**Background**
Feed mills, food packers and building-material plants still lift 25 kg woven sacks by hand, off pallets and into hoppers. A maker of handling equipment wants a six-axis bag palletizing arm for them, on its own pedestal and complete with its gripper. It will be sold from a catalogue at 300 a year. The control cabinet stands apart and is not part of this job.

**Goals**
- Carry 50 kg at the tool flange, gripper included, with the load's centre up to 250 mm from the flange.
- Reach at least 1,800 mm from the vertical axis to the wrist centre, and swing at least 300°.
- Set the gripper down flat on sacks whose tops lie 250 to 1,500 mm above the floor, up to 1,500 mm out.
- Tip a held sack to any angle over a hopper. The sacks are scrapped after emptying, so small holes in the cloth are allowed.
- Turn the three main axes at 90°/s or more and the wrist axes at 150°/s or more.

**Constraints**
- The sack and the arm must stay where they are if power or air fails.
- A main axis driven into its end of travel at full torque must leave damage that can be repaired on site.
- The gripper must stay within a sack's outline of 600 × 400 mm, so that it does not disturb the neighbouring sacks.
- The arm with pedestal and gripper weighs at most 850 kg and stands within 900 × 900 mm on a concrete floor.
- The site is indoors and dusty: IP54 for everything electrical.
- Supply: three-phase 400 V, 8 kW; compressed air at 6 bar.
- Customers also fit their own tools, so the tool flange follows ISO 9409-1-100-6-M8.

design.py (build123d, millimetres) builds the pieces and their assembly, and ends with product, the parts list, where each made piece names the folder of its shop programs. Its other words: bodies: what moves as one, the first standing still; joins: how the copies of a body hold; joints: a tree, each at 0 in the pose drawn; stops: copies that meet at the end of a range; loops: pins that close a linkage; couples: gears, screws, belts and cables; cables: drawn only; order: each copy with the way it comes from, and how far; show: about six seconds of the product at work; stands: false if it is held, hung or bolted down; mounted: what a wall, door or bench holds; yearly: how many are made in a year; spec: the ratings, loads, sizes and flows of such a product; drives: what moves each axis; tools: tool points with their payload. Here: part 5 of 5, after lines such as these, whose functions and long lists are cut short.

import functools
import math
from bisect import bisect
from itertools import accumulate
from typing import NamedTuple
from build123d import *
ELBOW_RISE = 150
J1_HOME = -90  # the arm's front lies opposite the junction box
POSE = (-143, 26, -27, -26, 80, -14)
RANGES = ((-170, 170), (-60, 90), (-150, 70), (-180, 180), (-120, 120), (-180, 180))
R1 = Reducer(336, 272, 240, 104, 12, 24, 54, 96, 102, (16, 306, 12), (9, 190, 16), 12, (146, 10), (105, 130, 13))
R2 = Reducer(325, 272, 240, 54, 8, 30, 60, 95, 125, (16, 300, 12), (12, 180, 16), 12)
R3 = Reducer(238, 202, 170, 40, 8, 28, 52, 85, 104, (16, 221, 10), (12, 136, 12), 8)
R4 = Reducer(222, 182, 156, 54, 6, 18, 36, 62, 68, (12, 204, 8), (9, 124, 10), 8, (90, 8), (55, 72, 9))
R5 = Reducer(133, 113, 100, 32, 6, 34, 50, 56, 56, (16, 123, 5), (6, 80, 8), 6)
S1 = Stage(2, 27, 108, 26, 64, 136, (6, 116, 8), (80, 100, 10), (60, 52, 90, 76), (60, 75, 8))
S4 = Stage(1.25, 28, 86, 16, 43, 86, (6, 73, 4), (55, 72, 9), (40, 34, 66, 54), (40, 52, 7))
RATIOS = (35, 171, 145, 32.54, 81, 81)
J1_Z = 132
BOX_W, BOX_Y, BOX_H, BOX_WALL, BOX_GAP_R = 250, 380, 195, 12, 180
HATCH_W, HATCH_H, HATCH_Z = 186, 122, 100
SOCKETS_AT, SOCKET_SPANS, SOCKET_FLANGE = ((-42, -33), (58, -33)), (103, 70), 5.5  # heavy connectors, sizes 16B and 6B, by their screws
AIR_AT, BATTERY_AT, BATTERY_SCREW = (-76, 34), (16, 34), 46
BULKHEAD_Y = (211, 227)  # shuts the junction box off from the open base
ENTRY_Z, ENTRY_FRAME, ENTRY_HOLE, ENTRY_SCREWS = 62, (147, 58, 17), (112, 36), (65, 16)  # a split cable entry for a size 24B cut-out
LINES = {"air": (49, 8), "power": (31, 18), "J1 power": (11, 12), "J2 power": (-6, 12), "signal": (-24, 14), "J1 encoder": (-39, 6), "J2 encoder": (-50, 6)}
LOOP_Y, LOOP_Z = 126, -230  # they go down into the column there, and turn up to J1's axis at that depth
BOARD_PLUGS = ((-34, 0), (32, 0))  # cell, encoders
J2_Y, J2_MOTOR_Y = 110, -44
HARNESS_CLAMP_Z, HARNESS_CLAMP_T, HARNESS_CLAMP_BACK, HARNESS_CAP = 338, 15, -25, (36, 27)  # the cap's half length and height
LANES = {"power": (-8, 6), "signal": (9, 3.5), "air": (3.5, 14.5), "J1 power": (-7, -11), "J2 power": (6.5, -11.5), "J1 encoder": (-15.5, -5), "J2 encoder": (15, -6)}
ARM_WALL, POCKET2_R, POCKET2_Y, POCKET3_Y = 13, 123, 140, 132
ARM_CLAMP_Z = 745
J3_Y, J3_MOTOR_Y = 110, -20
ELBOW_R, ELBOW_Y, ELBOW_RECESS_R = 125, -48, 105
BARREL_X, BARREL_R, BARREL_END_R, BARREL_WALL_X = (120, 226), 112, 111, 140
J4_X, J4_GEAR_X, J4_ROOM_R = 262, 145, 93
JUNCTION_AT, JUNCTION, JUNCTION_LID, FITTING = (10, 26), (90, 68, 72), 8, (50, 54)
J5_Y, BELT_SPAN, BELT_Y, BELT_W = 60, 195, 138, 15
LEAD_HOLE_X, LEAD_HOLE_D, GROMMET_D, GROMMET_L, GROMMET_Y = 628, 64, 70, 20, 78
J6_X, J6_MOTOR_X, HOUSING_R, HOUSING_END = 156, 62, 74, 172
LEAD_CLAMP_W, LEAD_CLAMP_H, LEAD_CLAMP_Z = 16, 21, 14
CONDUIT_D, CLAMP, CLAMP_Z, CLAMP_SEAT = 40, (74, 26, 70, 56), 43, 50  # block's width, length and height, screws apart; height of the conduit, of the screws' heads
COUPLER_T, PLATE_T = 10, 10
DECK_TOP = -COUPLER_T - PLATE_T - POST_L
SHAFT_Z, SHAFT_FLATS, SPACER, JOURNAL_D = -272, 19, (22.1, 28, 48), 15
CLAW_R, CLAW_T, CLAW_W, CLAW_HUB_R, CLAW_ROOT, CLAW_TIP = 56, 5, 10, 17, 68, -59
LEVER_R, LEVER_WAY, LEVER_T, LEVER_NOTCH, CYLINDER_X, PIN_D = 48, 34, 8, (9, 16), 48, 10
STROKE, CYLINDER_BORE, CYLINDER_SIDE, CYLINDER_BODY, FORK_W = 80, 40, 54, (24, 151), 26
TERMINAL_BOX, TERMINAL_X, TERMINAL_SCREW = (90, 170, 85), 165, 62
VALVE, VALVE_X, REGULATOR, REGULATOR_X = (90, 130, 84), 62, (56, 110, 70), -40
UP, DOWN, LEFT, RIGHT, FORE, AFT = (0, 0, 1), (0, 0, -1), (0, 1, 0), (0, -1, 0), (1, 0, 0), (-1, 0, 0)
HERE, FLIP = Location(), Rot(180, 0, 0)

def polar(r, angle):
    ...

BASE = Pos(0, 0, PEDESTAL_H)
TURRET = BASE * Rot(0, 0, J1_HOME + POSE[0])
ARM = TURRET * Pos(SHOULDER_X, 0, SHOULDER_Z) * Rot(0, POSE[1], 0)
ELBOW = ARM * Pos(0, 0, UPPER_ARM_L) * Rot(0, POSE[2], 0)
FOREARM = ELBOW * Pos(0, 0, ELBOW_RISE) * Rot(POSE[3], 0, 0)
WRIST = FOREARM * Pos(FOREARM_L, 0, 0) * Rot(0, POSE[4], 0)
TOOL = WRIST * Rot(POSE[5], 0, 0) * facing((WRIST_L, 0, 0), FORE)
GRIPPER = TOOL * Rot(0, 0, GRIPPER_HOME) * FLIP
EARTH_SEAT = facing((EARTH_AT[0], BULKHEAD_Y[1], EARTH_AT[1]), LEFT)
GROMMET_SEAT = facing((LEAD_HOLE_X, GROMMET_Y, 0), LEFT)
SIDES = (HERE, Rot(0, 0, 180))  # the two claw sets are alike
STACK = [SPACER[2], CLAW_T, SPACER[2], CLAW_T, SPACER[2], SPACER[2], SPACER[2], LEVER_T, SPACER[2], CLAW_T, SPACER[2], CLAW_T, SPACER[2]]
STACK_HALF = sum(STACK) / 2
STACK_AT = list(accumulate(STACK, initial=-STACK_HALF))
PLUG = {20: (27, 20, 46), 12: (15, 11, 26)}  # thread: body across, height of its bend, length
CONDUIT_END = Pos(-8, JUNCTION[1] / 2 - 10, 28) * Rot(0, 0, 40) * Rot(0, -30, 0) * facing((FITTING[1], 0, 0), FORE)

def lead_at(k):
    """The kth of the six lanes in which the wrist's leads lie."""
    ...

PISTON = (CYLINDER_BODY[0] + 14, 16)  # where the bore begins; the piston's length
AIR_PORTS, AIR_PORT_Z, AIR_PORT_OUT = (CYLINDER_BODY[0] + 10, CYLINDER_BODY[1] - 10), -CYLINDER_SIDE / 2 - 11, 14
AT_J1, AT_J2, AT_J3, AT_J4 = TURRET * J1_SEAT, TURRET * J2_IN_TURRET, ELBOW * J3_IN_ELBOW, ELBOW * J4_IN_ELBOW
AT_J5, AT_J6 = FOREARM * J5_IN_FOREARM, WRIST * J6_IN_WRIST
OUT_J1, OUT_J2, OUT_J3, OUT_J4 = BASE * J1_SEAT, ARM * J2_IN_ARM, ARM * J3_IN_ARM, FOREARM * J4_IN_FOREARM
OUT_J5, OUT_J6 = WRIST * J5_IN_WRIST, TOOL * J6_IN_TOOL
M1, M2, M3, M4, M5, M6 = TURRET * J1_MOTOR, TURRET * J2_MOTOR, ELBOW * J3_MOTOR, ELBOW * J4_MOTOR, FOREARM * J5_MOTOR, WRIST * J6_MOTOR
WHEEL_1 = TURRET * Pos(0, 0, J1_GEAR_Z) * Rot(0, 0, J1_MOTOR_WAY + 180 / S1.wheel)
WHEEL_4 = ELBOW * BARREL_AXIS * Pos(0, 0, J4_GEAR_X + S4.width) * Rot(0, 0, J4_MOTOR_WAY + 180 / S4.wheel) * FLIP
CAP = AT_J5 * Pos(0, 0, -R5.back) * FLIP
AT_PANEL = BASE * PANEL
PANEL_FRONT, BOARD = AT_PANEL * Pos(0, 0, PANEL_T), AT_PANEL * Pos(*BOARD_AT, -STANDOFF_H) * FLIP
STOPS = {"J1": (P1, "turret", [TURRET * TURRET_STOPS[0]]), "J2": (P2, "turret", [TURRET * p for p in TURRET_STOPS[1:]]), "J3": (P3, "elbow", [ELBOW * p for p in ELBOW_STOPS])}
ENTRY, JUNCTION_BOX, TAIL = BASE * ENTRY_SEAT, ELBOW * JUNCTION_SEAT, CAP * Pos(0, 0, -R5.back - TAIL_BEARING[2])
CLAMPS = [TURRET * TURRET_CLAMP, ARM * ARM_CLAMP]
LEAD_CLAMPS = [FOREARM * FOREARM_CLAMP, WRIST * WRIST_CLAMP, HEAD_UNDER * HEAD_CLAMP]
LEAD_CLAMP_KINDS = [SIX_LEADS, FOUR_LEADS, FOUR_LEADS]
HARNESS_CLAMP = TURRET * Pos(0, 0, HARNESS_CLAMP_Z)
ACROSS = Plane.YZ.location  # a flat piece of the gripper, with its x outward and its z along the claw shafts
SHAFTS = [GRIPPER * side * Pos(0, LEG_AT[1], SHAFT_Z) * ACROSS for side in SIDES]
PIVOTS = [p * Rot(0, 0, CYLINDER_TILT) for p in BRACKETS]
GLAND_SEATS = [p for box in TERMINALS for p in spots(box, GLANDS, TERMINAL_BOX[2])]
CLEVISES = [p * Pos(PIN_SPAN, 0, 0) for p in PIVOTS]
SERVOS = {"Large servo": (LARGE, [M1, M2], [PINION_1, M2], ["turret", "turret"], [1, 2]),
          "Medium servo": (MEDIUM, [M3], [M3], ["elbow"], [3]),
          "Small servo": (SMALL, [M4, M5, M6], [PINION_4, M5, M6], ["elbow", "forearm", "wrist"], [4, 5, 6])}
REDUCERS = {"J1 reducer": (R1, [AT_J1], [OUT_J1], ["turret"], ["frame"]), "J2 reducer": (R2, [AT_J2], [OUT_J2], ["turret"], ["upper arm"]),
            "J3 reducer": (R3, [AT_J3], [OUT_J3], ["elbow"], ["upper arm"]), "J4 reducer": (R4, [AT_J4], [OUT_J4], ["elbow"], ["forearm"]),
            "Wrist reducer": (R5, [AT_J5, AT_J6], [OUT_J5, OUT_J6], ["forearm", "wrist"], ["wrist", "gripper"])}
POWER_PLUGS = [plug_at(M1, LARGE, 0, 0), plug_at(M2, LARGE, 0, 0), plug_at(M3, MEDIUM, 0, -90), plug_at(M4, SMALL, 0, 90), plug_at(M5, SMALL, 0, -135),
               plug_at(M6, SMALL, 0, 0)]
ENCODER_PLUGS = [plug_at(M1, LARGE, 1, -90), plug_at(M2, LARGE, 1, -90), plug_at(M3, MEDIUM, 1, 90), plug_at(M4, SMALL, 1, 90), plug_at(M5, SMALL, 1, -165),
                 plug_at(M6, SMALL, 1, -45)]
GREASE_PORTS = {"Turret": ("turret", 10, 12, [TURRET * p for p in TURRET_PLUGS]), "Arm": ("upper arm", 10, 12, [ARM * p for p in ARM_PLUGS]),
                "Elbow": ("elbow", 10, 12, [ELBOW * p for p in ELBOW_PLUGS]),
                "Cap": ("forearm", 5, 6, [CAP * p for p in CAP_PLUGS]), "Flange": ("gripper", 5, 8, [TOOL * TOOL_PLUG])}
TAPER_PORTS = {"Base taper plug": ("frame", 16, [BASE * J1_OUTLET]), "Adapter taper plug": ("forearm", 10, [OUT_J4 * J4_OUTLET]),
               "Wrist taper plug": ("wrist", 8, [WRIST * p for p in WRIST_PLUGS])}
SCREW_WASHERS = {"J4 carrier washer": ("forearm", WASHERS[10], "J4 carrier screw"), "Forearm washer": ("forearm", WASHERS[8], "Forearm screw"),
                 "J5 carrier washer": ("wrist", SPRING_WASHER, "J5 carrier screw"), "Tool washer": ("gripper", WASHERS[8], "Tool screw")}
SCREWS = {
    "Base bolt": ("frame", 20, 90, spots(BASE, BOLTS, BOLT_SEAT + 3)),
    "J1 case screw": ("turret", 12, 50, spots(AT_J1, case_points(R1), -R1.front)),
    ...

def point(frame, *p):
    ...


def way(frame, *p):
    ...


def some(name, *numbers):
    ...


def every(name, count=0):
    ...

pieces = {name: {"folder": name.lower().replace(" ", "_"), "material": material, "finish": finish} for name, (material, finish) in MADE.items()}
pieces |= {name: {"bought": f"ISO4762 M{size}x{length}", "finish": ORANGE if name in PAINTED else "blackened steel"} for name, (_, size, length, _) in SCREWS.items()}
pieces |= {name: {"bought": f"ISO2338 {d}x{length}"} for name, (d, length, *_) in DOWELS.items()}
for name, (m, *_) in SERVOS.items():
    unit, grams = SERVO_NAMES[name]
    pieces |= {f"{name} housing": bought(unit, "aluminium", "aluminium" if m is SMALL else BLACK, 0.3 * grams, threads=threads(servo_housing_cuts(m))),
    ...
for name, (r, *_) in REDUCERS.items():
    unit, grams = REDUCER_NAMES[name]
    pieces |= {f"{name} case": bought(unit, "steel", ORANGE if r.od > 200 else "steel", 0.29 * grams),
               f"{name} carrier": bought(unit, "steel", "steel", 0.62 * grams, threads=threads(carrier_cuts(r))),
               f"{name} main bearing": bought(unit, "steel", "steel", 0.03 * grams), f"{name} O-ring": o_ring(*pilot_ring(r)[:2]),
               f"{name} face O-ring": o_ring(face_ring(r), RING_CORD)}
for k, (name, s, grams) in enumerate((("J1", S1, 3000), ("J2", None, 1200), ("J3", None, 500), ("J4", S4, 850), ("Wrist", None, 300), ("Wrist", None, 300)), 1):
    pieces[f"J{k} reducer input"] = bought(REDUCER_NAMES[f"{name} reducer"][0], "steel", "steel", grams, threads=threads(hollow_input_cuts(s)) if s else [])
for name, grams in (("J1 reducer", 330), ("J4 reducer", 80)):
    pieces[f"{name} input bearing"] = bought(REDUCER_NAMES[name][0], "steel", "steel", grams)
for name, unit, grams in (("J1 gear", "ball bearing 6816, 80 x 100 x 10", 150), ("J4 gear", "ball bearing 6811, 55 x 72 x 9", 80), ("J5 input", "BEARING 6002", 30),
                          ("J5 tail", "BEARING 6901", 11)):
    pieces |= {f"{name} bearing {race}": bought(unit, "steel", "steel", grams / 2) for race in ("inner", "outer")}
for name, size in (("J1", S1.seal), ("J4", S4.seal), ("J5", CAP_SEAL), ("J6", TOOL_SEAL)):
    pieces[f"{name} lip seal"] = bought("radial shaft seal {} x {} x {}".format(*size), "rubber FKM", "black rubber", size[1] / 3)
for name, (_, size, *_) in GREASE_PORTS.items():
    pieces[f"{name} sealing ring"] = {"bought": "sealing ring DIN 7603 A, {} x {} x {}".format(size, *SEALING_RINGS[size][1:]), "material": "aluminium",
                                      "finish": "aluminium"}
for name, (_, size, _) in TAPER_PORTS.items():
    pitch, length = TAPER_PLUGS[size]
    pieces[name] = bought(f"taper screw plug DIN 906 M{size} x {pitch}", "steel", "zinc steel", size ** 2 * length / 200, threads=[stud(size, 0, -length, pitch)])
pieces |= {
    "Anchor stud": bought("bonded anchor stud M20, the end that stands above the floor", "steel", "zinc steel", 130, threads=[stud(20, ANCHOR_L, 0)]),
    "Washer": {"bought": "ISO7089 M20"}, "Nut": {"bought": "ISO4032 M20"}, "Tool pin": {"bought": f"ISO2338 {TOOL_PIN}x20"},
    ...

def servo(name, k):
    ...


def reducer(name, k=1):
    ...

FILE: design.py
bodies = {
    "frame": ["Foot plate-1", "Large dowel-1", "J1 reducer input bearing-1"],
    "turret": ["Turret-1", "J1 gear bearing outer-1", "J1 lip seal-1", "Conduit clamp-1", *some("Power plug", 1, 2),
               *some("Encoder plug", 1, 2), "J1 liner-1", "Harness clamp-1", "Harness insert-1", "Harness cap-1"],
    "upper arm": ["Upper arm-1", "Conduit clamp-2", "Blanking plug-1", "Large dowel-2", "Medium dowel-1"],
    "elbow": ["Elbow housing-1", "Elbow junction box-1", "J4 gear bearing outer-1", "J4 lip seal-1",
              "Power plug-3", "Small power plug-1", *some("Encoder plug", 3, 4)],
    "forearm": ["Forearm-1", "Forearm adapter-1", "J4 cable tube-1", "Belt cover-1", "Motor plate-1", "Timing belt-1", "Bearing cap-1", "J5 input bearing outer-1",
                "J5 lip seal-1", "Medium dowel-2",
                "Small power plug-2", "Encoder plug-5", "J4 tube O-ring-1", "Lead grommet-1", "Forearm lead clamp-1", "Forearm dowel-1", "J4 reducer input bearing-1",
                *every("Motor plate washer", 4)],
    "wrist": ["Wrist housing-1", "J6 lip seal-1", "J5 tail bearing outer-1", "Lead clamp-1", "Small dowel-1", "Small power plug-3", "Encoder plug-6"],
    "gripper": ["Tool flange-1", "Small dowel-2", "Tool coupler-1", "Tool pin-1", "Coupler pin-1", "Lead clamp-2", "Head plate-1", *every("Post", 4), "Deck plate-1",
                *every("Leg", 4), "Press frame-1",
                *every("Spherical bearing", 4), *every("Cylinder bracket", 2), *every("Terminal box", 2), *every("Cable gland", len(GLAND_SEATS)),
                "Valve block-1", "Air regulator-1"],
    "J1 gear": ["J1 centre gear-1", "J1 reducer input-1", "J1 gear bearing inner-1"], "J4 gear": ["J4 centre gear-1", "J4 reducer input-1", "J4 gear bearing inner-1"],
    "J5 input": ["J5 reducer input-1", "Pulley key-1", "Reducer pulley-1", "Pulley set screw-2", "J5 input bearing inner-1", "J5 tail bearing inner-1"],
    "J1 rotor": ["J1 pinion-1", "J1 pinion washer-1"], "J2 rotor": ["J2 reducer input-1"], "J3 rotor": ["J3 reducer input-1"],
    "J4 rotor": ["J4 pinion-1", "J4 pinion washer-1"], "J5 rotor": ["Motor pulley-1", "Pulley set screw-1"], "J6 rotor": ["J6 reducer input-1"],
}
for k in (1, 2):
    bodies |= {f"claws {k}": [f"Claw shaft-{k}", f"Claw lever-{k}", *some("Journal pin", 2 * k - 1, 2 * k), *some("Claw", *range(4 * k - 3, 4 * k + 1)),
                              *some("Claw spacer", *range(8 * k - 7, 8 * k + 1))],
               f"barrel {k}": [f"Cylinder barrel-{k}", f"Clevis pin-{k}", f"E-clip-{k}"], f"rod {k}": [f"Cylinder rod-{k}", f"Clevis pin-{k + 2}", f"E-clip-{k + 2}"]}
for name, (body, *_) in SCREWS.items():
    bodies[body] += every(name)
for name, (_, _, _, holders, axes) in SERVOS.items():
    for k, (body, axis) in enumerate(zip(holders, axes), 1):
        bodies[body] += [part for part in servo(name, k) if "rotor" not in part] + [f"{name} O-ring-{k}"]
        bodies[f"J{axis} rotor"].append(f"{name} rotor-{k}")
for name, (_, _, _, holders, outputs) in REDUCERS.items():
    for k, (body, output) in enumerate(zip(holders, outputs), 1):
        bodies[body] += [part for part in reducer(name, k) if "carrier" not in part] + [f"{name} O-ring-{k}"]
        bodies[output] += [f"{name} carrier-{k}", f"{name} face O-ring-{k}"]
for name, (body, *_, seats) in GREASE_PORTS.items():
    bodies[body] += every(f"{name} sealing ring", len(seats))
for axis, (_, body, places) in STOPS.items():
    bodies[body] += every(f"{axis} stop pin", len(places)) + every(f"{axis} stop sleeve", len(places))
for name, (body, _, mouths) in TAPER_PORTS.items():
    bodies[body] += every(name, len(mouths))
for name, (body, _, screw) in SCREW_WASHERS.items():
    bodies[body] += every(name, len(SCREWS[screw][3]))


def hinge(name, on, moves, frame, axis=UP, **more):
    return {"name": name, "type": "hinge", "on": on, "moves": moves, "at": point(frame), "axis": way(frame, *axis), **more}


LINKS = ["frame", "turret", "upper arm", "elbow", "forearm", "wrist", "gripper"]
AXES = [(TURRET * Pos(0, 0, J1_Z + R1.length / 2), UP), (ARM * Pos(0, J2_Y - R2.length / 2, 0), LEFT), (ELBOW * Pos(0, J3_Y - R3.length / 2, 0), LEFT),
        (FOREARM * Pos(J4_X - R4.length / 2, 0, 0), FORE), (WRIST * Pos(0, J5_Y + R5.length / 2, 0), LEFT), (WRIST * Pos(J6_X - R5.length / 2, 0, 0), FORE)]
joints = [hinge(f"J{k + 1}", LINKS[k], LINKS[k + 1], *AXES[k], range=[end - POSE[k] for end in RANGES[k]]) for k in range(6)]
joints += [hinge("J1 gear", "turret", "J1 gear", WHEEL_1), hinge("J4 gear", "elbow", "J4 gear", WHEEL_4, DOWN), hinge("J5 input", "forearm", "J5 input", CAP)]
joints += [hinge(f"J{k} rotor", body, f"J{k} rotor", motor * Pos(0, 0, -60), DOWN if k == 1 else UP)
           for k, (body, motor) in enumerate((("turret", M1), ("turret", M2), ("elbow", M3), ("elbow", M4), ("forearm", M5), ("wrist", M6)), 1)]
for k, (shaft, pivot) in enumerate(zip(SHAFTS, PIVOTS), 1):
    joints += [hinge(f"barrel {k}", "gripper", f"barrel {k}", pivot), hinge(f"claws {k}", "gripper", f"claws {k}", shaft),
               {"name": f"rod {k}", "type": "slide", "on": f"barrel {k}", "moves": f"rod {k}", "at": point(pivot, CYLINDER_BODY[1], 0, 0), "axis": way(pivot, *FORE),
                "range": [-STROKE, 0]}]


def geared(follows, drive, ratio, name, k=1):
    """The reducer's cranks, discs and pins are not drawn"""
    return {"follows": follows, "drive": drive, "ratio": ratio, "between": [f"{drive} reducer input-1", f"{name} carrier-{k}"], "unit": True}


couples = [geared("J1 gear", "J1", RATIOS[0], "J1 reducer"), geared("J2 rotor", "J2", RATIOS[1], "J2 reducer"), geared("J3 rotor", "J3", -RATIOS[2], "J3 reducer"),
           geared("J4 gear", "J4", -RATIOS[3], "J4 reducer"), geared("J5 input", "J5", RATIOS[4], "Wrist reducer"),
           geared("J6 rotor", "J6", RATIOS[5], "Wrist reducer", 2),
           *[{"follows": f"{j} rotor", "drive": f"{j} gear", "ratio": -s.wheel / s.pinion, "between": [f"{j} pinion-1", f"{j} centre gear-1"]}
             for j, s in (("J1", S1), ("J4", S4))],
           {"follows": "J5 rotor", "drive": "J5 input", "between": ["Motor pulley-1", "Reducer pulley-1"], "belt": "Timing belt-1"}]
drives = [{"joint": f"J{k}", "by": [f"{name} stator-{n}", f"{name} rotor-{n}"], "rated": rated, "peak": peak, "speed": speed, "brake": True}
          for k, (name, n, rated, peak, speed) in enumerate((
    ("Large servo", 1, 1960, 4900, 125), ("Large servo", 2, 3100, 7800, 105), ("Medium servo", 1, 1500, 3900, 120),
    ("Small servo", 1, 245, 600, 180), ("Small servo", 2, 245, 600, 180), ("Small servo", 3, 200, 500, 250)), 1)]
drives += [{"joint": f"rod {k}", "by": [f"Cylinder barrel-{k}", f"Cylinder rod-{k}"], "rated": 680, "peak": 750, "speed": 200} for k in (1, 2)]

joins = [["Column-1", plate_, "weld"] for plate_ in ("Foot plate-1", "Top plate-1")] + [[rib, other, "weld"] for rib in every("Pedestal rib", 4) for other in ("Column-1", "Foot plate-1", "Top plate-1")]  # MAG fillets
# The ball bearings' rings are 0.01 tight. Each shaft runs in two bearings, whose shoulders hold it one way each.
joins += [[a, b, "press"] for a, b in (
    ("J1 gear bearing outer-1", "Turret-1"), ("J1 gear bearing inner-1", "J1 centre gear-1"), ("J4 gear bearing outer-1", "Elbow housing-1"),
    ("J4 gear bearing inner-1", "J4 centre gear-1"),
    ("J5 input bearing outer-1", "Bearing cap-1"), ("J5 input bearing inner-1", "J5 reducer input-1"), ("J5 tail bearing outer-1", "Wrist housing-1"),
    ("J5 tail bearing inner-1", "J5 reducer input-1"),
    ("J1 liner-1", "Turret-1"), ("J1 lip seal-1", "Turret-1"), ("J4 lip seal-1", "Elbow housing-1"), ("J5 lip seal-1", "Bearing cap-1"),
    ("J6 lip seal-1", "Wrist housing-1"), ("Large dowel-1", "J1 reducer carrier-1"), ("Large dowel-2", "J2 reducer carrier-1"),
    ("Medium dowel-1", "J3 reducer carrier-1"), ("Medium dowel-2", "J4 reducer carrier-1"),
    ("Small dowel-1", "Wrist reducer carrier-1"), ("Small dowel-2", "Wrist reducer carrier-2"), ("Coupler pin-1", "Tool coupler-1"), ("Tool pin-1", "Tool coupler-1"),
    ("Pulley key-1", "J5 reducer input-1"),
    ("Lead grommet-1", "Forearm-1"), ("Blanking plug-1", "Upper arm-1"), ("Forearm dowel-1", "Forearm adapter-1"), ("Base dowel-1", "Top plate-1"),
    ("Base dowel-2", "Top plate-1"),
    *zip(every("Spherical bearing", 4), every("Leg", 4)),
    *[(f"{axis} stop sleeve-{n + 1}", f"{axis} stop pin-{n + 1}") for axis, (*_, places) in STOPS.items() for n in range(len(places))])]
joins += [[f"E-clip-{k}", f"Clevis pin-{k}", "snap"] for k in range(1, 5)] + [["Harness insert-1", "Harness clamp-1", "clamp"]]


# ---------------------------------------------------------------- order of assembly
def put(copies, frame=None, side=UP, travel=40, **more):
    """The copies come from that side of the frame."""
    copies = [copies] if isinstance(copies, str) else copies
    return {"put": copies, **({"from": way(frame, *side), "travel": travel} if frame else {}), **more}


def drive_in(name, *numbers):
    _, _, length, places = SCREWS[name]
    return put(some(name, *numbers) or every(name), places[numbers[0] - 1 if numbers else 0], UP, length + 3)


def reach_in(name, axis, washer=""):
    """Screws under an overhang, or their washers, come in sideways, toward the axis of their circle."""
    _, _, length, places = SCREWS[name]
    return [{"put": [f"{washer or name}-{n}"], "path": [way(place, 0, 0, length + 3), way(axis, *tuple((axis.inverse() * place).position)[:2], 0)]}
            for n, place in enumerate(places, 1)]


def group(name, *steps):
    return {"group": name, "steps": list(steps)}


def plug_in(k):
    name = f"Power plug-{k}" if k < 4 else f"Small power plug-{k - 3}"
    return [put(name, POWER_PLUGS[k - 1], UP, 9), put(f"Encoder plug-{k}", ENCODER_PLUGS[k - 1], UP, 9)]


def sealed_servo(name, k):
    return [put(servo(name, k)), put(f"{name} O-ring-{k}", SERVOS[name][1][k - 1], UP, 90)]


def sealed_reducer(name, k=1, more=()):
    return [put(reducer(name, k) + list(more)), put(f"{name} O-ring-{k}", in_place="opened"), put(f"{name} face O-ring-{k}", REDUCERS[name][2][k - 1], UP, 10)]


def shut_ports(name, *numbers):
    return [put(some(f"{name} sealing ring", *numbers), GREASE_PORTS[name][3][numbers[0] - 1], UP, 12), drive_in(f"{name} grease plug", *numbers)]


def screw_plug(name, n=1):
    return put(f"{name}-{n}", TAPER_PORTS[name][2][n - 1], UP, 14)


def on_washers(name):
    screw = SCREW_WASHERS[name][2]
    return [put(every(name, len(SCREWS[screw][3])), SCREWS[screw][3][0], UP, 14), drive_in(screw)]


def stop_in(axis, n):
    pin, _, places = STOPS[axis]
    return [group(f"{axis} stop {n}", put(f"{axis} stop pin-{n}"), put(f"{axis} stop sleeve-{n}", places[n - 1])), put(f"@{axis} stop {n}", places[n - 1], UP, pin.depth + 4),
            drive_in(f"{axis} stop screw", n)]


def clamp_leads(n, body):
    return [put(f"Lead clamp-{n - 1}" if n > 1 else "Forearm lead clamp-1", LEAD_CLAMPS[n - 1], UP, 20), drive_in(f"{body} lead clamp screw")]


def races(name):
    return [f"{name} bearing inner-1", f"{name} bearing outer-1"]


def claw_set(k):
    shaft, screw = SHAFTS[k - 1], ("Left journal screw", "Right journal screw")[k - 1]
    names = {SPACER[2]: "Claw spacer", CLAW_T: "Claw", LEVER_T: "Claw lever"}
    parts = [(f"{names[t]}-{(k - 1) * STACK.count(t) + STACK[:n + 1].count(t)}", z) for n, (z, t) in enumerate(zip(STACK_AT, STACK))]
    return group(f"claw set {k}", put(f"Claw shaft-{k}"), put(f"Journal pin-{2 * k}", shaft, DOWN, 25), drive_in(screw, 2),
                 *[put(part, shaft, UP, STACK_HALF - z) for part, z in parts],
                 put(f"Journal pin-{2 * k - 1}", shaft, UP, 25), drive_in(screw, 1))


def claw_parts(k):
    legs = ((2 * k - 1, DOWN), (2 * k, UP))
    return [claw_set(k), *[group(f"leg {n}", put(f"Leg-{n}"), put(f"Spherical bearing-{n}", SHAFTS[k - 1], side, 15)) for n, side in legs]]


def claws_in(k):
    """The claw set goes into its first leg open, and is then turned shut round the press frame."""
    shaft, first, second = SHAFTS[k - 1], 2 * k - 1, 2 * k
    return [put(f"@leg {first}", GRIPPER), drive_in("Frame screw", 2 * first - 1, 2 * first),
            put(f"@claw set {k}", shaft, DOWN, 25, turn={"at": point(shaft), "axis": way(shaft), "angle": 100}),
            put(f"@leg {second}", shaft, DOWN, 25), drive_in("Frame screw", 2 * second - 1, 2 * second)]


def pin_in(n, side):
    frame = (PIVOTS + CLEVISES)[n - 1]
    return [put(f"Clevis pin-{n}", path=[way(frame, 0, 0, 32), way(frame, 80 * side, 0, 0)]), put(f"E-clip-{n}", frame, AFT, 60 if side < 0 else 15)]


def cylinder_in(k):
    return [put([f"Cylinder barrel-{k}", f"Cylinder rod-{k}"], GRIPPER, DOWN, 60), *pin_in(k, -1)]


order = [
    put("Foot plate-1"), put("Column-1", HERE), *[put(f"Pedestal rib-{k + 1}", HERE) for k in range(4)], put("Top plate-1", HERE), put(every("Base dowel", 2), HERE),
    put(every("Anchor stud", 8), HERE, UP, 200), put(every("Washer", 8), HERE), put(every("Nut", 8), HERE),  # the studs are bonded into the floor through the plate's holes
    group("J1 reducer", *sealed_reducer("J1 reducer", 1, ["J1 reducer input-1", "J1 reducer input bearing-1"]), put("J1 centre gear-1", WHEEL_1),
          drive_in("J1 gear screw"), put(races("J1 gear"), WHEEL_1), put("Large dowel-1", OUT_J1)),
    group("panel", put("Connector plate-1"), put(["Power socket-1", "Signal socket-1"], AT_PANEL), drive_in("Socket screw"), put("Air inlet-1", AT_PANEL),
          put("Air inlet nut-1", BOARD), put(every("Standoff", 4), BOARD), put("Battery box-1", AT_PANEL),
          drive_in("Battery box screw"), put("Battery board-1", BOARD), drive_in("Board screw")),
    group("foot", put("Turret-1"), put("J1 liner-1", TURRET, DOWN, 150), put("J1 lip seal-1", TURRET, DOWN, 215), *stop_in("J1", 1),
          put("@J1 reducer", AT_J1, UP, 210), drive_in("J1 case screw"),
          put("Base-1", AT_J1, UP, 120), drive_in("J1 carrier screw"), put("J1 tube O-ring-1", AT_J1, UP, 120), put("J1 cable tube-1", AT_J1, UP, 340),
          drive_in("J1 tube screw"),
          screw_plug("Base taper plug"), put("Cable entry-1", path=[way(BASE, 0, 20, 0), way(BASE, 0, 0, HATCH_Z - ENTRY_Z), way(BASE, 0, BOX_Y - BULKHEAD_Y[1], 0)]),
          drive_in("Cable entry screw"),
          put("Earth lug-1", ENTRY, UP, 20), put("Toothed washer-1", ENTRY, UP, 20), drive_in("Earth screw")),
    put("@foot", HERE), put(some("Washer", 9, 10, 11, 12), HERE), *reach_in("Base bolt", BASE), put(some("Washer", 13, 14, 15, 16), HERE, DOWN),
    put(some("Nut", 9, 10, 11, 12), HERE, DOWN),
    put("Panel gasket-1", AT_PANEL), put("@panel", AT_PANEL), drive_in("Panel screw"), *shut_ports("Turret", 1), *shut_ports("Turret", 2),
    put("Harness clamp-1", TURRET, RIGHT), drive_in("Harness clamp screw"), put("Harness insert-1", TURRET, LEFT, 80), put("Harness cap-1", TURRET, LEFT, 80),
    drive_in("Harness cap screw"), put("Conduit clamp-1", CLAMPS[0]), drive_in("Turret clamp screw"),
    group("J1 motor", *sealed_servo("Large servo", 1), put("J1 pinion-1", M1, UP, 80), put("J1 pinion washer-1", M1), drive_in("J1 pinion screw, thread lock"),
          *plug_in(1)),
    put("@J1 motor", M1, DOWN, 110), drive_in("J1 motor screw"),
    group("J2 reducer", *sealed_reducer("J2 reducer"), put("Large dowel-2", OUT_J2)), put("@J2 reducer", AT_J2, UP, 80), drive_in("J2 case screw"),
    *stop_in("J2", 1), *stop_in("J2", 2), put("Upper arm-1", AT_J2, UP, 60), drive_in("J2 carrier screw"), *shut_ports("Arm", 1), put("Blanking plug-1", ARM, RIGHT, 15),
    group("J2 motor", *sealed_servo("Large servo", 2), put("J2 reducer input-1", M2, UP, 80), drive_in("J2 input screw"), *plug_in(2)), put("@J2 motor", M2, DOWN, 140),
    drive_in("J2 motor screw"),
    group("J3 reducer", *sealed_reducer("J3 reducer"), put("Medium dowel-1", OUT_J3)),
    group("J3 motor", *sealed_servo("Medium servo", 1), put("J3 reducer input-1", M3, UP, 60), drive_in("J3 input screw"), *plug_in(3)),
    group("J4 reducer", *sealed_reducer("J4 reducer", 1, ["J4 reducer input-1", "J4 reducer input bearing-1"]), put("J4 centre gear-1", WHEEL_4),
          drive_in("J4 gear screw"), put(races("J4 gear"), WHEEL_4), put("Medium dowel-2", OUT_J4)),
    group("J4 motor", *sealed_servo("Small servo", 1), put("J4 pinion-1", M4), put("J4 pinion washer-1", M4), drive_in("J4 pinion screw, thread lock"), *plug_in(4)),
    group("elbow", put("Elbow housing-1"), *shut_ports("Elbow", 1), *shut_ports("Elbow", 2), put("@J3 reducer", AT_J3, UP, 70), drive_in("J3 case screw"),
          *stop_in("J3", 1), *stop_in("J3", 2), put("@J3 motor", M3, DOWN, 130), drive_in("J3 motor screw"), put("J4 lip seal-1", AT_J4, UP, 140),
          put("@J4 reducer", AT_J4, UP, 130), drive_in("J4 case screw"), put("Forearm adapter-1", AT_J4), *on_washers("J4 carrier washer"),
          screw_plug("Adapter taper plug"),
          put("Forearm dowel-1", AT_J4), put("J4 tube O-ring-1", AT_J4), put("J4 cable tube-1", AT_J4, UP, 175), drive_in("J4 tube screw"),
          put("@J4 motor", M4, DOWN, 60), drive_in("J4 motor screw"),
          put("Elbow junction box-1", ELBOW), drive_in("Junction box screw")),
    put("@elbow", AT_J3, DOWN, 60), drive_in("J3 carrier screw"), *shut_ports("Arm", 2), put("Conduit clamp-2", CLAMPS[1], UP, 70), drive_in("Arm clamp screw"),
    group("J5 reducer", *sealed_reducer("Wrist reducer", 1, ["J5 reducer input-1"]), put("Small dowel-1", OUT_J5), put(races("J5 input"), CAP),
          put(races("J5 tail"), CAP, DOWN)),
    group("J5 motor", *sealed_servo("Small servo", 2), put("Motor plate-1", M5, UP, 45), drive_in("J5 motor screw"), put("Motor pulley-1", M5),
          put("Pulley set screw-1", M5, AFT, 12)),
    group("J6 reducer", *sealed_reducer("Wrist reducer", 2), put("Small dowel-2", OUT_J6)),
    group("J6 motor", *sealed_servo("Small servo", 3), put("J6 reducer input-1", M6), drive_in("J6 input screw"), *plug_in(6)),
    group("forearm", put("Forearm-1"), put("@J5 reducer", CAP, UP, 70), put("Bearing cap-1", CAP, UP, 50), drive_in("J5 case screw"), *shut_ports("Cap", 1),
          put("J5 lip seal-1", CAP), put("Pulley key-1", CAP, FORE, 20),
          put("Reducer pulley-1", CAP), put("Pulley set screw-2", CAP, AFT, 20), put("Wrist housing-1", AT_J5), *on_washers("J5 carrier washer"),
          put("@J6 reducer", AT_J6, UP, 70), drive_in("J6 case screw"),
          put("@J6 motor", M6, DOWN, 90), drive_in("J6 motor screw"), put("J6 lip seal-1", AT_J6), put("Tool flange-1", AT_J6), drive_in("J6 carrier screw"),
          *shut_ports("Flange", 1),
          screw_plug("Wrist taper plug", 1), screw_plug("Wrist taper plug", 2), *clamp_leads(1, "Forearm"), *clamp_leads(2, "Wrist"),
          put("@J5 motor", M5, UP, 180), put(every("Motor plate washer", 4), M5), drive_in("Motor plate screw"), *plug_in(5),
          put("Timing belt-1", in_place="wound"),  # the endless belt is hooked over the motor's pulley and slid onto the plain one
          put("Belt cover-1", M5, UP, 50), drive_in("Cover screw")),  # on liquid gasket
    put("@forearm", AT_J4), *reach_in("Forearm screw", AT_J4, "Forearm washer"), *reach_in("Forearm screw", AT_J4), put("Lead grommet-1", FOREARM, LEFT),
    *claw_parts(1), *claw_parts(2), group("claw frame", put("Press frame-1"), *claws_in(1), *claws_in(2)),
    group("deck", put("Deck plate-1"), put(every("Cylinder bracket", 2), GRIPPER, DOWN), drive_in("Bracket screw"), put(["Valve block-1", "Air regulator-1"], GRIPPER),
          drive_in("Valve screw"),
          put(every("Post", 4), GRIPPER), drive_in("Lower post screw"), *cylinder_in(1), *cylinder_in(2), put("@claw frame", GRIPPER, DOWN, 120),
          drive_in("Leg screw"), *pin_in(3, 1), *pin_in(4, 1)),
    group("head", put("Head plate-1"), put(every("Terminal box", 2), GRIPPER, DOWN), drive_in("Terminal box screw"),
          put(every("Cable gland", len(GLAND_SEATS)), GRIPPER, DOWN, 12), *clamp_leads(3, "Gripper")),
    group("gripper", put("@deck"), put("@head", GRIPPER, UP, 100), drive_in("Upper post screw")),
    group("coupler", put("Tool coupler-1"), put("Tool pin-1", GRIPPER), put("Coupler pin-1", GRIPPER, DOWN)), put("@coupler", GRIPPER, DOWN), *on_washers("Tool washer"),
    put("@gripper", GRIPPER, DOWN), *reach_in("Coupler screw", GRIPPER),  # J6 turns each screw to the free side for the driver
]


# ---------------------------------------------------------------- cables
def cable(d, finish, *route):
    """route: (body, point) or (body, point, direction); a missing direction follows the neighbours."""
    at = [Vector(stop[1]) for stop in route]
    ways = [Vector(stop[2]) if len(stop) > 2 else (at[min(k + 1, len(at) - 1)] - at[k]).normalized() + (at[k] - at[max(k - 1, 0)]).normalized() if 0 < k < len(at) - 1 else at[k or 1] - at[k - 1 if k else 0]
            for k, stop in enumerate(route)]
    return {"d": d, "finish": finish, "through": [[stop[0], list(stop[1]), [round(v, 4) for v in w.normalized()]] for stop, w in zip(route, ways)]}


def on(body, frame, *points):
    return [(body, point(frame, *p[:3]), *([way(frame, *p[3])] if len(p) > 3 else [])) for p in points]


def into(body, plug, thread):
    _, high, long = PLUG[thread]
    return on(body, plug, (long, 0, high, AFT))


def from_socket(k, x, z):
    """From the back of a socket into the junction box."""
    return on("frame", AT_PANEL, (SOCKETS_AT[k][0] - x, SOCKETS_AT[k][1] + z, -12, DOWN))


def arc(r, start, end):
    return [(*polar(r, angle), 0, (*polar(1, angle + 90), 0)) for angle in range(start, end + 1, 30)]

def up_j1(line, *beyond):
    """Through the cable entry, down the column in a loop, and up J1's axis to the turret's clamp. It is laid straight with J1 at zero, and twists where it rises."""
    across, (x, y), foot = LINES[line][0], LANES[line], (Rot(0, 0, J1_HOME) * Pos(*LANES[line])).position
    low, span = LOOP_Z + 2 * foot.Y - foot.X, Vector(across, LOOP_Y) - foot  # the loops hang one inside the other
    lay, loop = math.radians(POSE[0]) / (HARNESS_CLAMP_Z - low), Plane(foot + span / 2 + (0, 0, low - 15), span, span.cross(Vector(DOWN))).location
    return (on("frame", BASE, (across, BULKHEAD_Y[1] + ENTRY_FRAME[2], ENTRY_Z, RIGHT)) + on("frame", BASE * Pos(across, LOOP_Y + ENTRY_Z) * ACROSS, *arc(ENTRY_Z, 90, 180))
            + on("frame", BASE * loop, *arc(span.length / 2, 0, 180)) + on("frame", BASE * Rot(0, 0, J1_HOME), (x, y, low, (-lay * y, lay * x, 1)))
            + on("turret", HARNESS_CLAMP, (x, y, HARNESS_CLAMP_T / 2, (-lay * y, lay * x, 1))) + on("turret", TURRET, *beyond))


def in_conduit(across, over):
    """A lane beside the conduit's centre line."""
    side, lane = Vector(way(TURRET, *FORE)), []
    for body, at, along in CONDUIT["through"][1:]:
        side = (side - Vector(along) * side.dot(Vector(along))).normalized()
        lane.append((body, point(Pos(Vector(at) + side * across + side.cross(Vector(along)) * over)), along))
    return lane


def from_junction(end, y, z):
    """Out of the front (1) or the back (-1) of the elbow's junction box."""
    return on("elbow", JUNCTION_BOX, (end * JUNCTION[0] / 2, y, z, (end, 0, 0)))


def through_j4(k):
    """Through the J4 tube, in the kth of six lanes; the leads twist over the 600 mm from the junction box to the forearm's grommet."""
    y, z = lead_at(k)
    return (from_junction(1, y - 14, ELBOW_RISE - ELBOW_R + 3 + z) + on("elbow", ELBOW, (BARREL_X[0] - 4, y, ELBOW_RISE + z, FORE))
            + on("forearm", FOREARM, (LEAD_HOLE_X - GROMMET_Y + GROMMET_L, y, z, FORE)) + on("forearm", FOREARM * GROMMET_SEAT, *[(-y, -z, depth, UP) for depth in (-GROMMET_L, 0)]))


def clamped(n, body, k):
    """Through the nth lead clamp."""
    return on(body, LEAD_CLAMPS[n - 1], *[(LEAD_CLAMP_KINDS[n - 1].lanes[k], end * LEAD_CLAMP_W / 2, LEAD_CLAMP_Z, RIGHT) for end in (1, -1)])


def over_forearm(k, rise, beyond):
    """Out of the forearm's left side, and through the clamp on its top."""
    return through_j4(k) + on("forearm", FOREARM, *rise) + clamped(1, "forearm", k) + on("forearm", FOREARM, *beyond)


def to_wrist(k, rise, loop, bend):
    """Free, beside the J5 axis, from the forearm's clamp to the wrist's."""
    return over_forearm(k, rise, loop) + on("wrist", WRIST, *bend) + clamped(2, "wrist", k)


def round_wrist(k, *bight):
    """A bight of 320 mm to the head plate's clamp: enough to wrap half the wrist either way, too short to reach the plate's corners or the claws."""
    return on("gripper", GRIPPER, *bight) + clamped(3, "gripper", k)


def cylinder_hoses(k):
    side, unit, turn = GRIPPER * SIDES[k - 1], f"barrel {k}", 1 if k == 1 else -1
    return [cable(6, "white plastic", *on("gripper", GRIPPER, (VALVE_X + x, -turn * VALVE[1] / 2, DECK_TOP + z, (0, -turn, 0)),
                                          (VALVE_X / 2 + x + 4, -turn * (y + 6), DECK_TOP + z - 14)),
                  *on("gripper", side, (across, -y, DECK_TOP - PLATE_T / 2, DOWN)), *on(unit, PIVOTS[k - 1], (port, AIR_PORT_OUT, AIR_PORT_Z, RIGHT)))
            for x, z, y, across, port in ((-10, 70, 110, 5, AIR_PORTS[0]), (-28, 58, 98, -5, AIR_PORTS[1]))] + [
                # the pilot line, which opens the check valve
                cable(4, "white plastic", *on(unit, PIVOTS[k - 1], (AIR_PORTS[1] - AIR_PORT_OUT, 0, AIR_PORT_Z, AFT), (AIR_PORTS[0] + AIR_PORT_OUT, 0, AIR_PORT_Z, AFT)))]


def switch_leads(k):
    """From two of a terminal box's glands; its other two are spare, and plugged."""
    return [cable(4, "dark grey plastic", *on("gripper", GLAND_SEATS[4 * k - n], (0, 0, 0, UP), (0, 0, 45, UP)), *on(f"barrel {k}", PIVOTS[k - 1], (along, 0, CYLINDER_SIDE / 2, DOWN)))
            for n, along in ((1, PISTON[0] + PISTON[1] / 2), (2, PISTON[0] + PISTON[1] / 2 + STROKE))]


CORD, AIR, GREY = "black rubber", "black plastic", "#a9a7a2 plastic"
CONDUIT = cable(CONDUIT_D, AIR, *on("turret", CLAMPS[0], (0, -CLAMP[1] / 2 - 2, CLAMP_Z, LEFT), (0, 0, CLAMP_Z, LEFT)),
                *on("turret", TURRET, (104, 260, 367)),
                *on("upper arm", ARM, (4, 272, -93), (10, 231, 35), (12, 184, 139), (0, 180, 260, UP), (0, 178, 600, UP), (0, POCKET3_Y + CLAMP_Z, ARM_CLAMP_Z, UP),
                    (-2, 196, 815, (-4, 55, 84)), (2, 249, 868, (14, 80, 58))),
                *on("elbow", ELBOW, (33, 295, 43, (46, 39, 80)), (65, 304, 109, (37, -18, 91)), (86, 270, 171, (18, -69, 70)), (90, 207, 208, (-8, -96, 26)),
                    (75, 135, 208, (-32, -91, -27))),
                *on("elbow", JUNCTION_BOX * CONDUIT_END, (0, 0, 0, DOWN)))

# Rails; all come from the controller cabinet, which is left out, through the two sockets in the base:
#   400 V, three phases and earth, from one servo drive an axis (socket 1): J1 and J2 11 A on 2.5 mm2, J3 8 A on 1.5 mm2, J4 to J6 2.5 A on 0.75 mm2.
#     The drives stop at the reducers' peak torques: 23 A, 21 A and 6 A, for 3 s at most. J1 to J3 take the socket's 40 A poles; J4 to J6 and the brakes its 10 A poles.
#   24 V, 4 A, from one brake output an axis (socket 1): a pair in each motor cable. The cabinet's stop button drops the drives' contactor and these outputs, so the brakes fall in.
#   5 V, 0.2 A each, with the serial pair, from the drives' encoder inputs (socket 2): one encoder cable an axis.
#   3.6 V, under 1 mA, from the cell in the battery box through the battery board to socket 2: a pair in each encoder cable keeps the turn counts.
#   24 V, 1 A, from the cabinet's I/O (socket 2): the gripper cable, to the terminal boxes; four valve coils, four cylinder switches and the pressure switch.
#   Earth (socket 1): a core in each motor cable to its housing, and 6 mm2 to a screw of its own in the base. Fuses and breakers are in the cabinet; the cell's fuse is on its board.
#   Air, 6 bar: inlet, hose, regulator, valve block, cylinders. The check valves keep the claws shut if air or power fails.
# J1 and J2 have cables of their own. One power cable, one signal cable and the hose run in a conduit to the junction box on the elbow, where each lead beyond has its plug.
# All are torsion cables for 360 degrees a metre; J1's 170 degrees spread over 530 mm or more, which makes 320 at most.
# The sockets' modules unclip, and go through the J1 tube with their cables.
cables = [
    CONDUIT,
    cable(LINES["power"][1], CORD, *from_socket(0, -8, 0), *up_j1("power", (-9, 15, 376), (-13, 40, 401), (-15, 72, 409), (-14, 109, 398), (8, 164, 349)), *in_conduit(-7.5, 0)),
    cable(LINES["signal"][1], CORD, *from_socket(1, 8, 0), *up_j1("signal", (11, 14, 380), (15, 45, 400), (18, 83, 396), (20, 128, 362), (24, 151, 349)), *in_conduit(9, 0)),
    cable(LINES["air"][1], AIR, *on("frame", PANEL_FRONT, (*AIR_AT, -14, DOWN)), *up_j1("air", (4, 28, 382), (9, 64, 388), (18, 121, 345), (21, 156, 333)), *in_conduit(2, -12)),
    cable(LINES["J1 power"][1], CORD, *from_socket(0, -24, 6), *up_j1("J1 power", (-26, -19, 389), (-85, -20, 406), (-168, -29, 391), (-197, -80, 406)),
          *into("turret", POWER_PLUGS[0], 20)),
    cable(LINES["J2 power"][1], CORD, *from_socket(0, -34, -6), *up_j1("J2 power", (16, -20, 384), (45, -45, 401), (126, -83, 376), (186, -120, 397)),
          *into("turret", POWER_PLUGS[1], 20)),
    cable(LINES["J1 encoder"][1], CORD, *from_socket(1, -6, -6), *up_j1("J1 encoder", (-28, -11, 397), (-67, -23, 421), (-169, -3, 515), (-148, -12, 567)),
          *into("turret", ENCODER_PLUGS[0], 12)),
    cable(LINES["J2 encoder"][1], CORD, *from_socket(1, -16, -6), *up_j1("J2 encoder", (34, -26, 403), (66, -130, 410), (113, -257, 434)),
          *into("turret", ENCODER_PLUGS[1], 12)),
    cable(10, GREY, *from_junction(-1, -24, 36), *on("elbow", ELBOW, (-94, -45, 152), (-66, -100, 130), (31, -135, 95), (110, -162, 66), (167, -172, -8),
                                                     (165, -174, -72), (118, -175, -86)), *into("elbow", POWER_PLUGS[2], 20)),
    cable(6, CORD, *from_junction(-1, -10, 36), *on("elbow", ELBOW, (-100, -20, 156), (-56, -120, 96), (36, -206, 78)), *into("elbow", ENCODER_PLUGS[2], 12)),
    cable(7, GREY, *from_junction(-1, -10, 46), *on("elbow", ELBOW, (-72, -18, 166), (-72, -110, 140), (-48, -150, 128), (-12, -148, 140)),
          *into("elbow", POWER_PLUGS[3], 12)),
    cable(5, CORD, *from_junction(-1, -22, 52), *on("elbow", ELBOW, (-64, -25, 172), (-81, -94, 168), (-57, -127, 166)), *into("elbow", ENCODER_PLUGS[3], 12)),
    cable(7, GREY, *over_forearm(4, [(602, 127, 16), (579, 64, 98), (649, -8, 91)], [(755, -63, 90), (738, -95, 63), (711, -71, 34)]),
          *into("forearm", POWER_PLUGS[4], 12)),
    cable(5, CORD, *over_forearm(3, [(620, 134, 30), (574, 70, 104), (646, -12, 96)], [(734, -55, 85), (722, -84, 61), (710, -87, 33)]),
          *into("forearm", ENCODER_PLUGS[4], 12)),
    cable(7, CORD, *to_wrist(1, [(617, 113, 44), (612, 68, 86), (652, 30, 96)], [(820, -52, 86)], [(-140, -84, -10), (-120, -84, 60), (-22, -83, 51)]),
          *on("wrist", WRIST, (132, -70, 48), (131, -43, 74), (40, 30, 101)), *into("wrist", POWER_PLUGS[5], 12)),
    cable(5, CORD, *to_wrist(2, [(628, 103, 54), (621, 62, 81), (661, 16, 93)], [(820, -62, 82)], [(-130, -92, -10), (-112, -90, 50), (-20, -84, 40)]),
          *on("wrist", WRIST, (123, -93, 41), (69, -58, 74), (-10, -38, 54)), *into("wrist", ENCODER_PLUGS[5], 12)),
    cable(6, GREY, *to_wrist(5, [(612, 116, 30), (602, 62, 88), (660, 8, 96)], [(800, -62, 78), (878, -90, 26)], [(8, -93, -21)]), *round_wrist(5, (74, 30, 40), (48, 77, 4), (73, 101, 1), (102, 86, 8), (88, 18, 6)),
          *on("gripper", GRIPPER, (169, -28, 3), (151, -75, 9), (110, -91, -2), (91, -82, -36), (TERMINAL_X - TERMINAL_BOX[0] / 2, -74, -60, FORE))),
    cable(LINES["air"][1], AIR, *to_wrist(0, [(600, 118, 34), (587, 64, 93), (656, -2, 94)], [(796, -70, 72), (870, -92, 16)], [(16, -94, -31)]), *round_wrist(0, (84, -2, 50), (122, 69, 59), (123, 90, 32), (109, 78, 3), (80, 17, 8)),
          *on("gripper", GRIPPER, (175, -41, 29), (148, -88, 36), (95, -75, -15), (58, -72, -51), (-19, -43, -33), (REGULATOR_X, -30, DECK_TOP + REGULATOR[2], DOWN))),
    cable(8, "#2a4fa8 plastic", *on("gripper", GRIPPER, (REGULATOR_X, -REGULATOR[1] / 2, DECK_TOP + 50, RIGHT), (-10, -112, -56), (66, -112, -72),
                                    (VALVE_X + 22, -VALVE[1] / 2, DECK_TOP + 40, LEFT))),
    *cylinder_hoses(1), *cylinder_hoses(2), *switch_leads(1), *switch_leads(2),
    cable(6, CORD, *on("gripper", GRIPPER, (TERMINAL_X - 20, TERMINAL_BOX[1] / 2, -70, LEFT), (105, 117, -79), (VALVE_X + 24, VALVE[1] / 2, -84, RIGHT))),
    cable(6, CORD, *on("gripper", GRIPPER, (TERMINAL_X - TERMINAL_BOX[0] / 2, 70, -38, AFT), (TERMINAL_BOX[0] / 2 - TERMINAL_X, 70, -38, AFT))),
    cable(4, CORD, *on("gripper", GRIPPER, (TERMINAL_BOX[0] / 2 - TERMINAL_X, 0, -70, FORE), (REGULATOR_X - REGULATOR[0] / 2, 0, -90, FORE))),
    cable(5, "#9bb52f plastic", *from_socket(0, 24, 8), *on("frame", BASE, (50, 310, 100), (0, 262, 126)), *on("frame", BASE * EARTH_SEAT, (22, 0, 3, AFT))),  # the base's earth
    cable(2.5, "red plastic", *on("frame", PANEL_FRONT, (*BATTERY_AT, 0, DOWN)),
          *on("frame", BOARD, (-42, -9, -3), (-31, 29, -4), (-41, 28, 20), (*BOARD_PLUGS[0], 6, DOWN))),
    cable(5, "grey plastic", *on("frame", BOARD, (*BOARD_PLUGS[1], 6, UP), (34, 30, 41)), *on("frame", AT_PANEL, (SOCKETS_AT[1][0], SOCKETS_AT[1][1] + 11, -9, UP))),
]

product = {
    "name": "Six-axis bag palletizing robot arm, 50 kg, on a pedestal, with claw gripper",
    "yearly": 300,
    "pieces": pieces, "bodies": bodies, "joins": joins, "joints": joints, "couples": couples, "drives": drives, "order": order, "cables": cables,
    "loops": [{"between": [f"rod {k}", f"claws {k}"], "at": point(pin), "axis": way(pin)} for k, pin in enumerate(CLEVISES, 1)],
    "stops": [{"joint": f"rod {k}", "at": end, "between": [f"Cylinder rod-{k}", f"Cylinder barrel-{k}"]} for k in (1, 2) for end in (-STROKE, 0)],
    # The payload takes in the gripper and a 25 kg sack.
    "tools": [{"on": "Tool flange-1", "at": point(TOOL), "payload_kg": 50}],
    # The floor holds the studs; their 170 mm in the concrete are not drawn
    "stands": False, "mounted": ["Foot plate-1", *every("Anchor stud", 8)],
    "show": [{"move": {"J4": -POSE[3], "J5": 11, "J6": -60}, "seconds": 0.8},
             {"move": {"J1": 130, "J2": 8, "J3": 22, "J5": -19, "J6": 20, "rod 1": -STROKE, "rod 2": -STROKE}, "seconds": 1.5},
             {"move": {"J2": 40, "J3": 38, "J5": -67}, "seconds": 0.9}, {"move": {"rod 1": 0, "rod 2": 0}, "seconds": 0.4},
             {"move": {"J2": 0, "J3": 10, "J5": 1}, "seconds": 0.9}, {"move": {"J1": 0, "J3": 0, "J4": 0, "J5": 0, "J6": 0}, "seconds": 1.5}],
    # IP54 holds for all that is electric: each motor, plug and junction box is sealed by itself, J5's motor behind its open window like the five that stand outside.
    # The base and the upper arm drain at their cable ways, the forearm by two holes.
    "spec": {"grams": 765000, "volts": 400, "watts": 8000, "ip": 54, "mates": [["Tool flange-1", "PCD 100"]],
             # Only the inlet is listed; from there the air runs in hoses and bought units to the cylinders
             "flows": [{"of": "air", "bar": 6, "in": point(PANEL_FRONT, *AIR_AT, 20), "out": point(PANEL_FRONT, *AIR_AT, -12), "bore": 5}]},
}
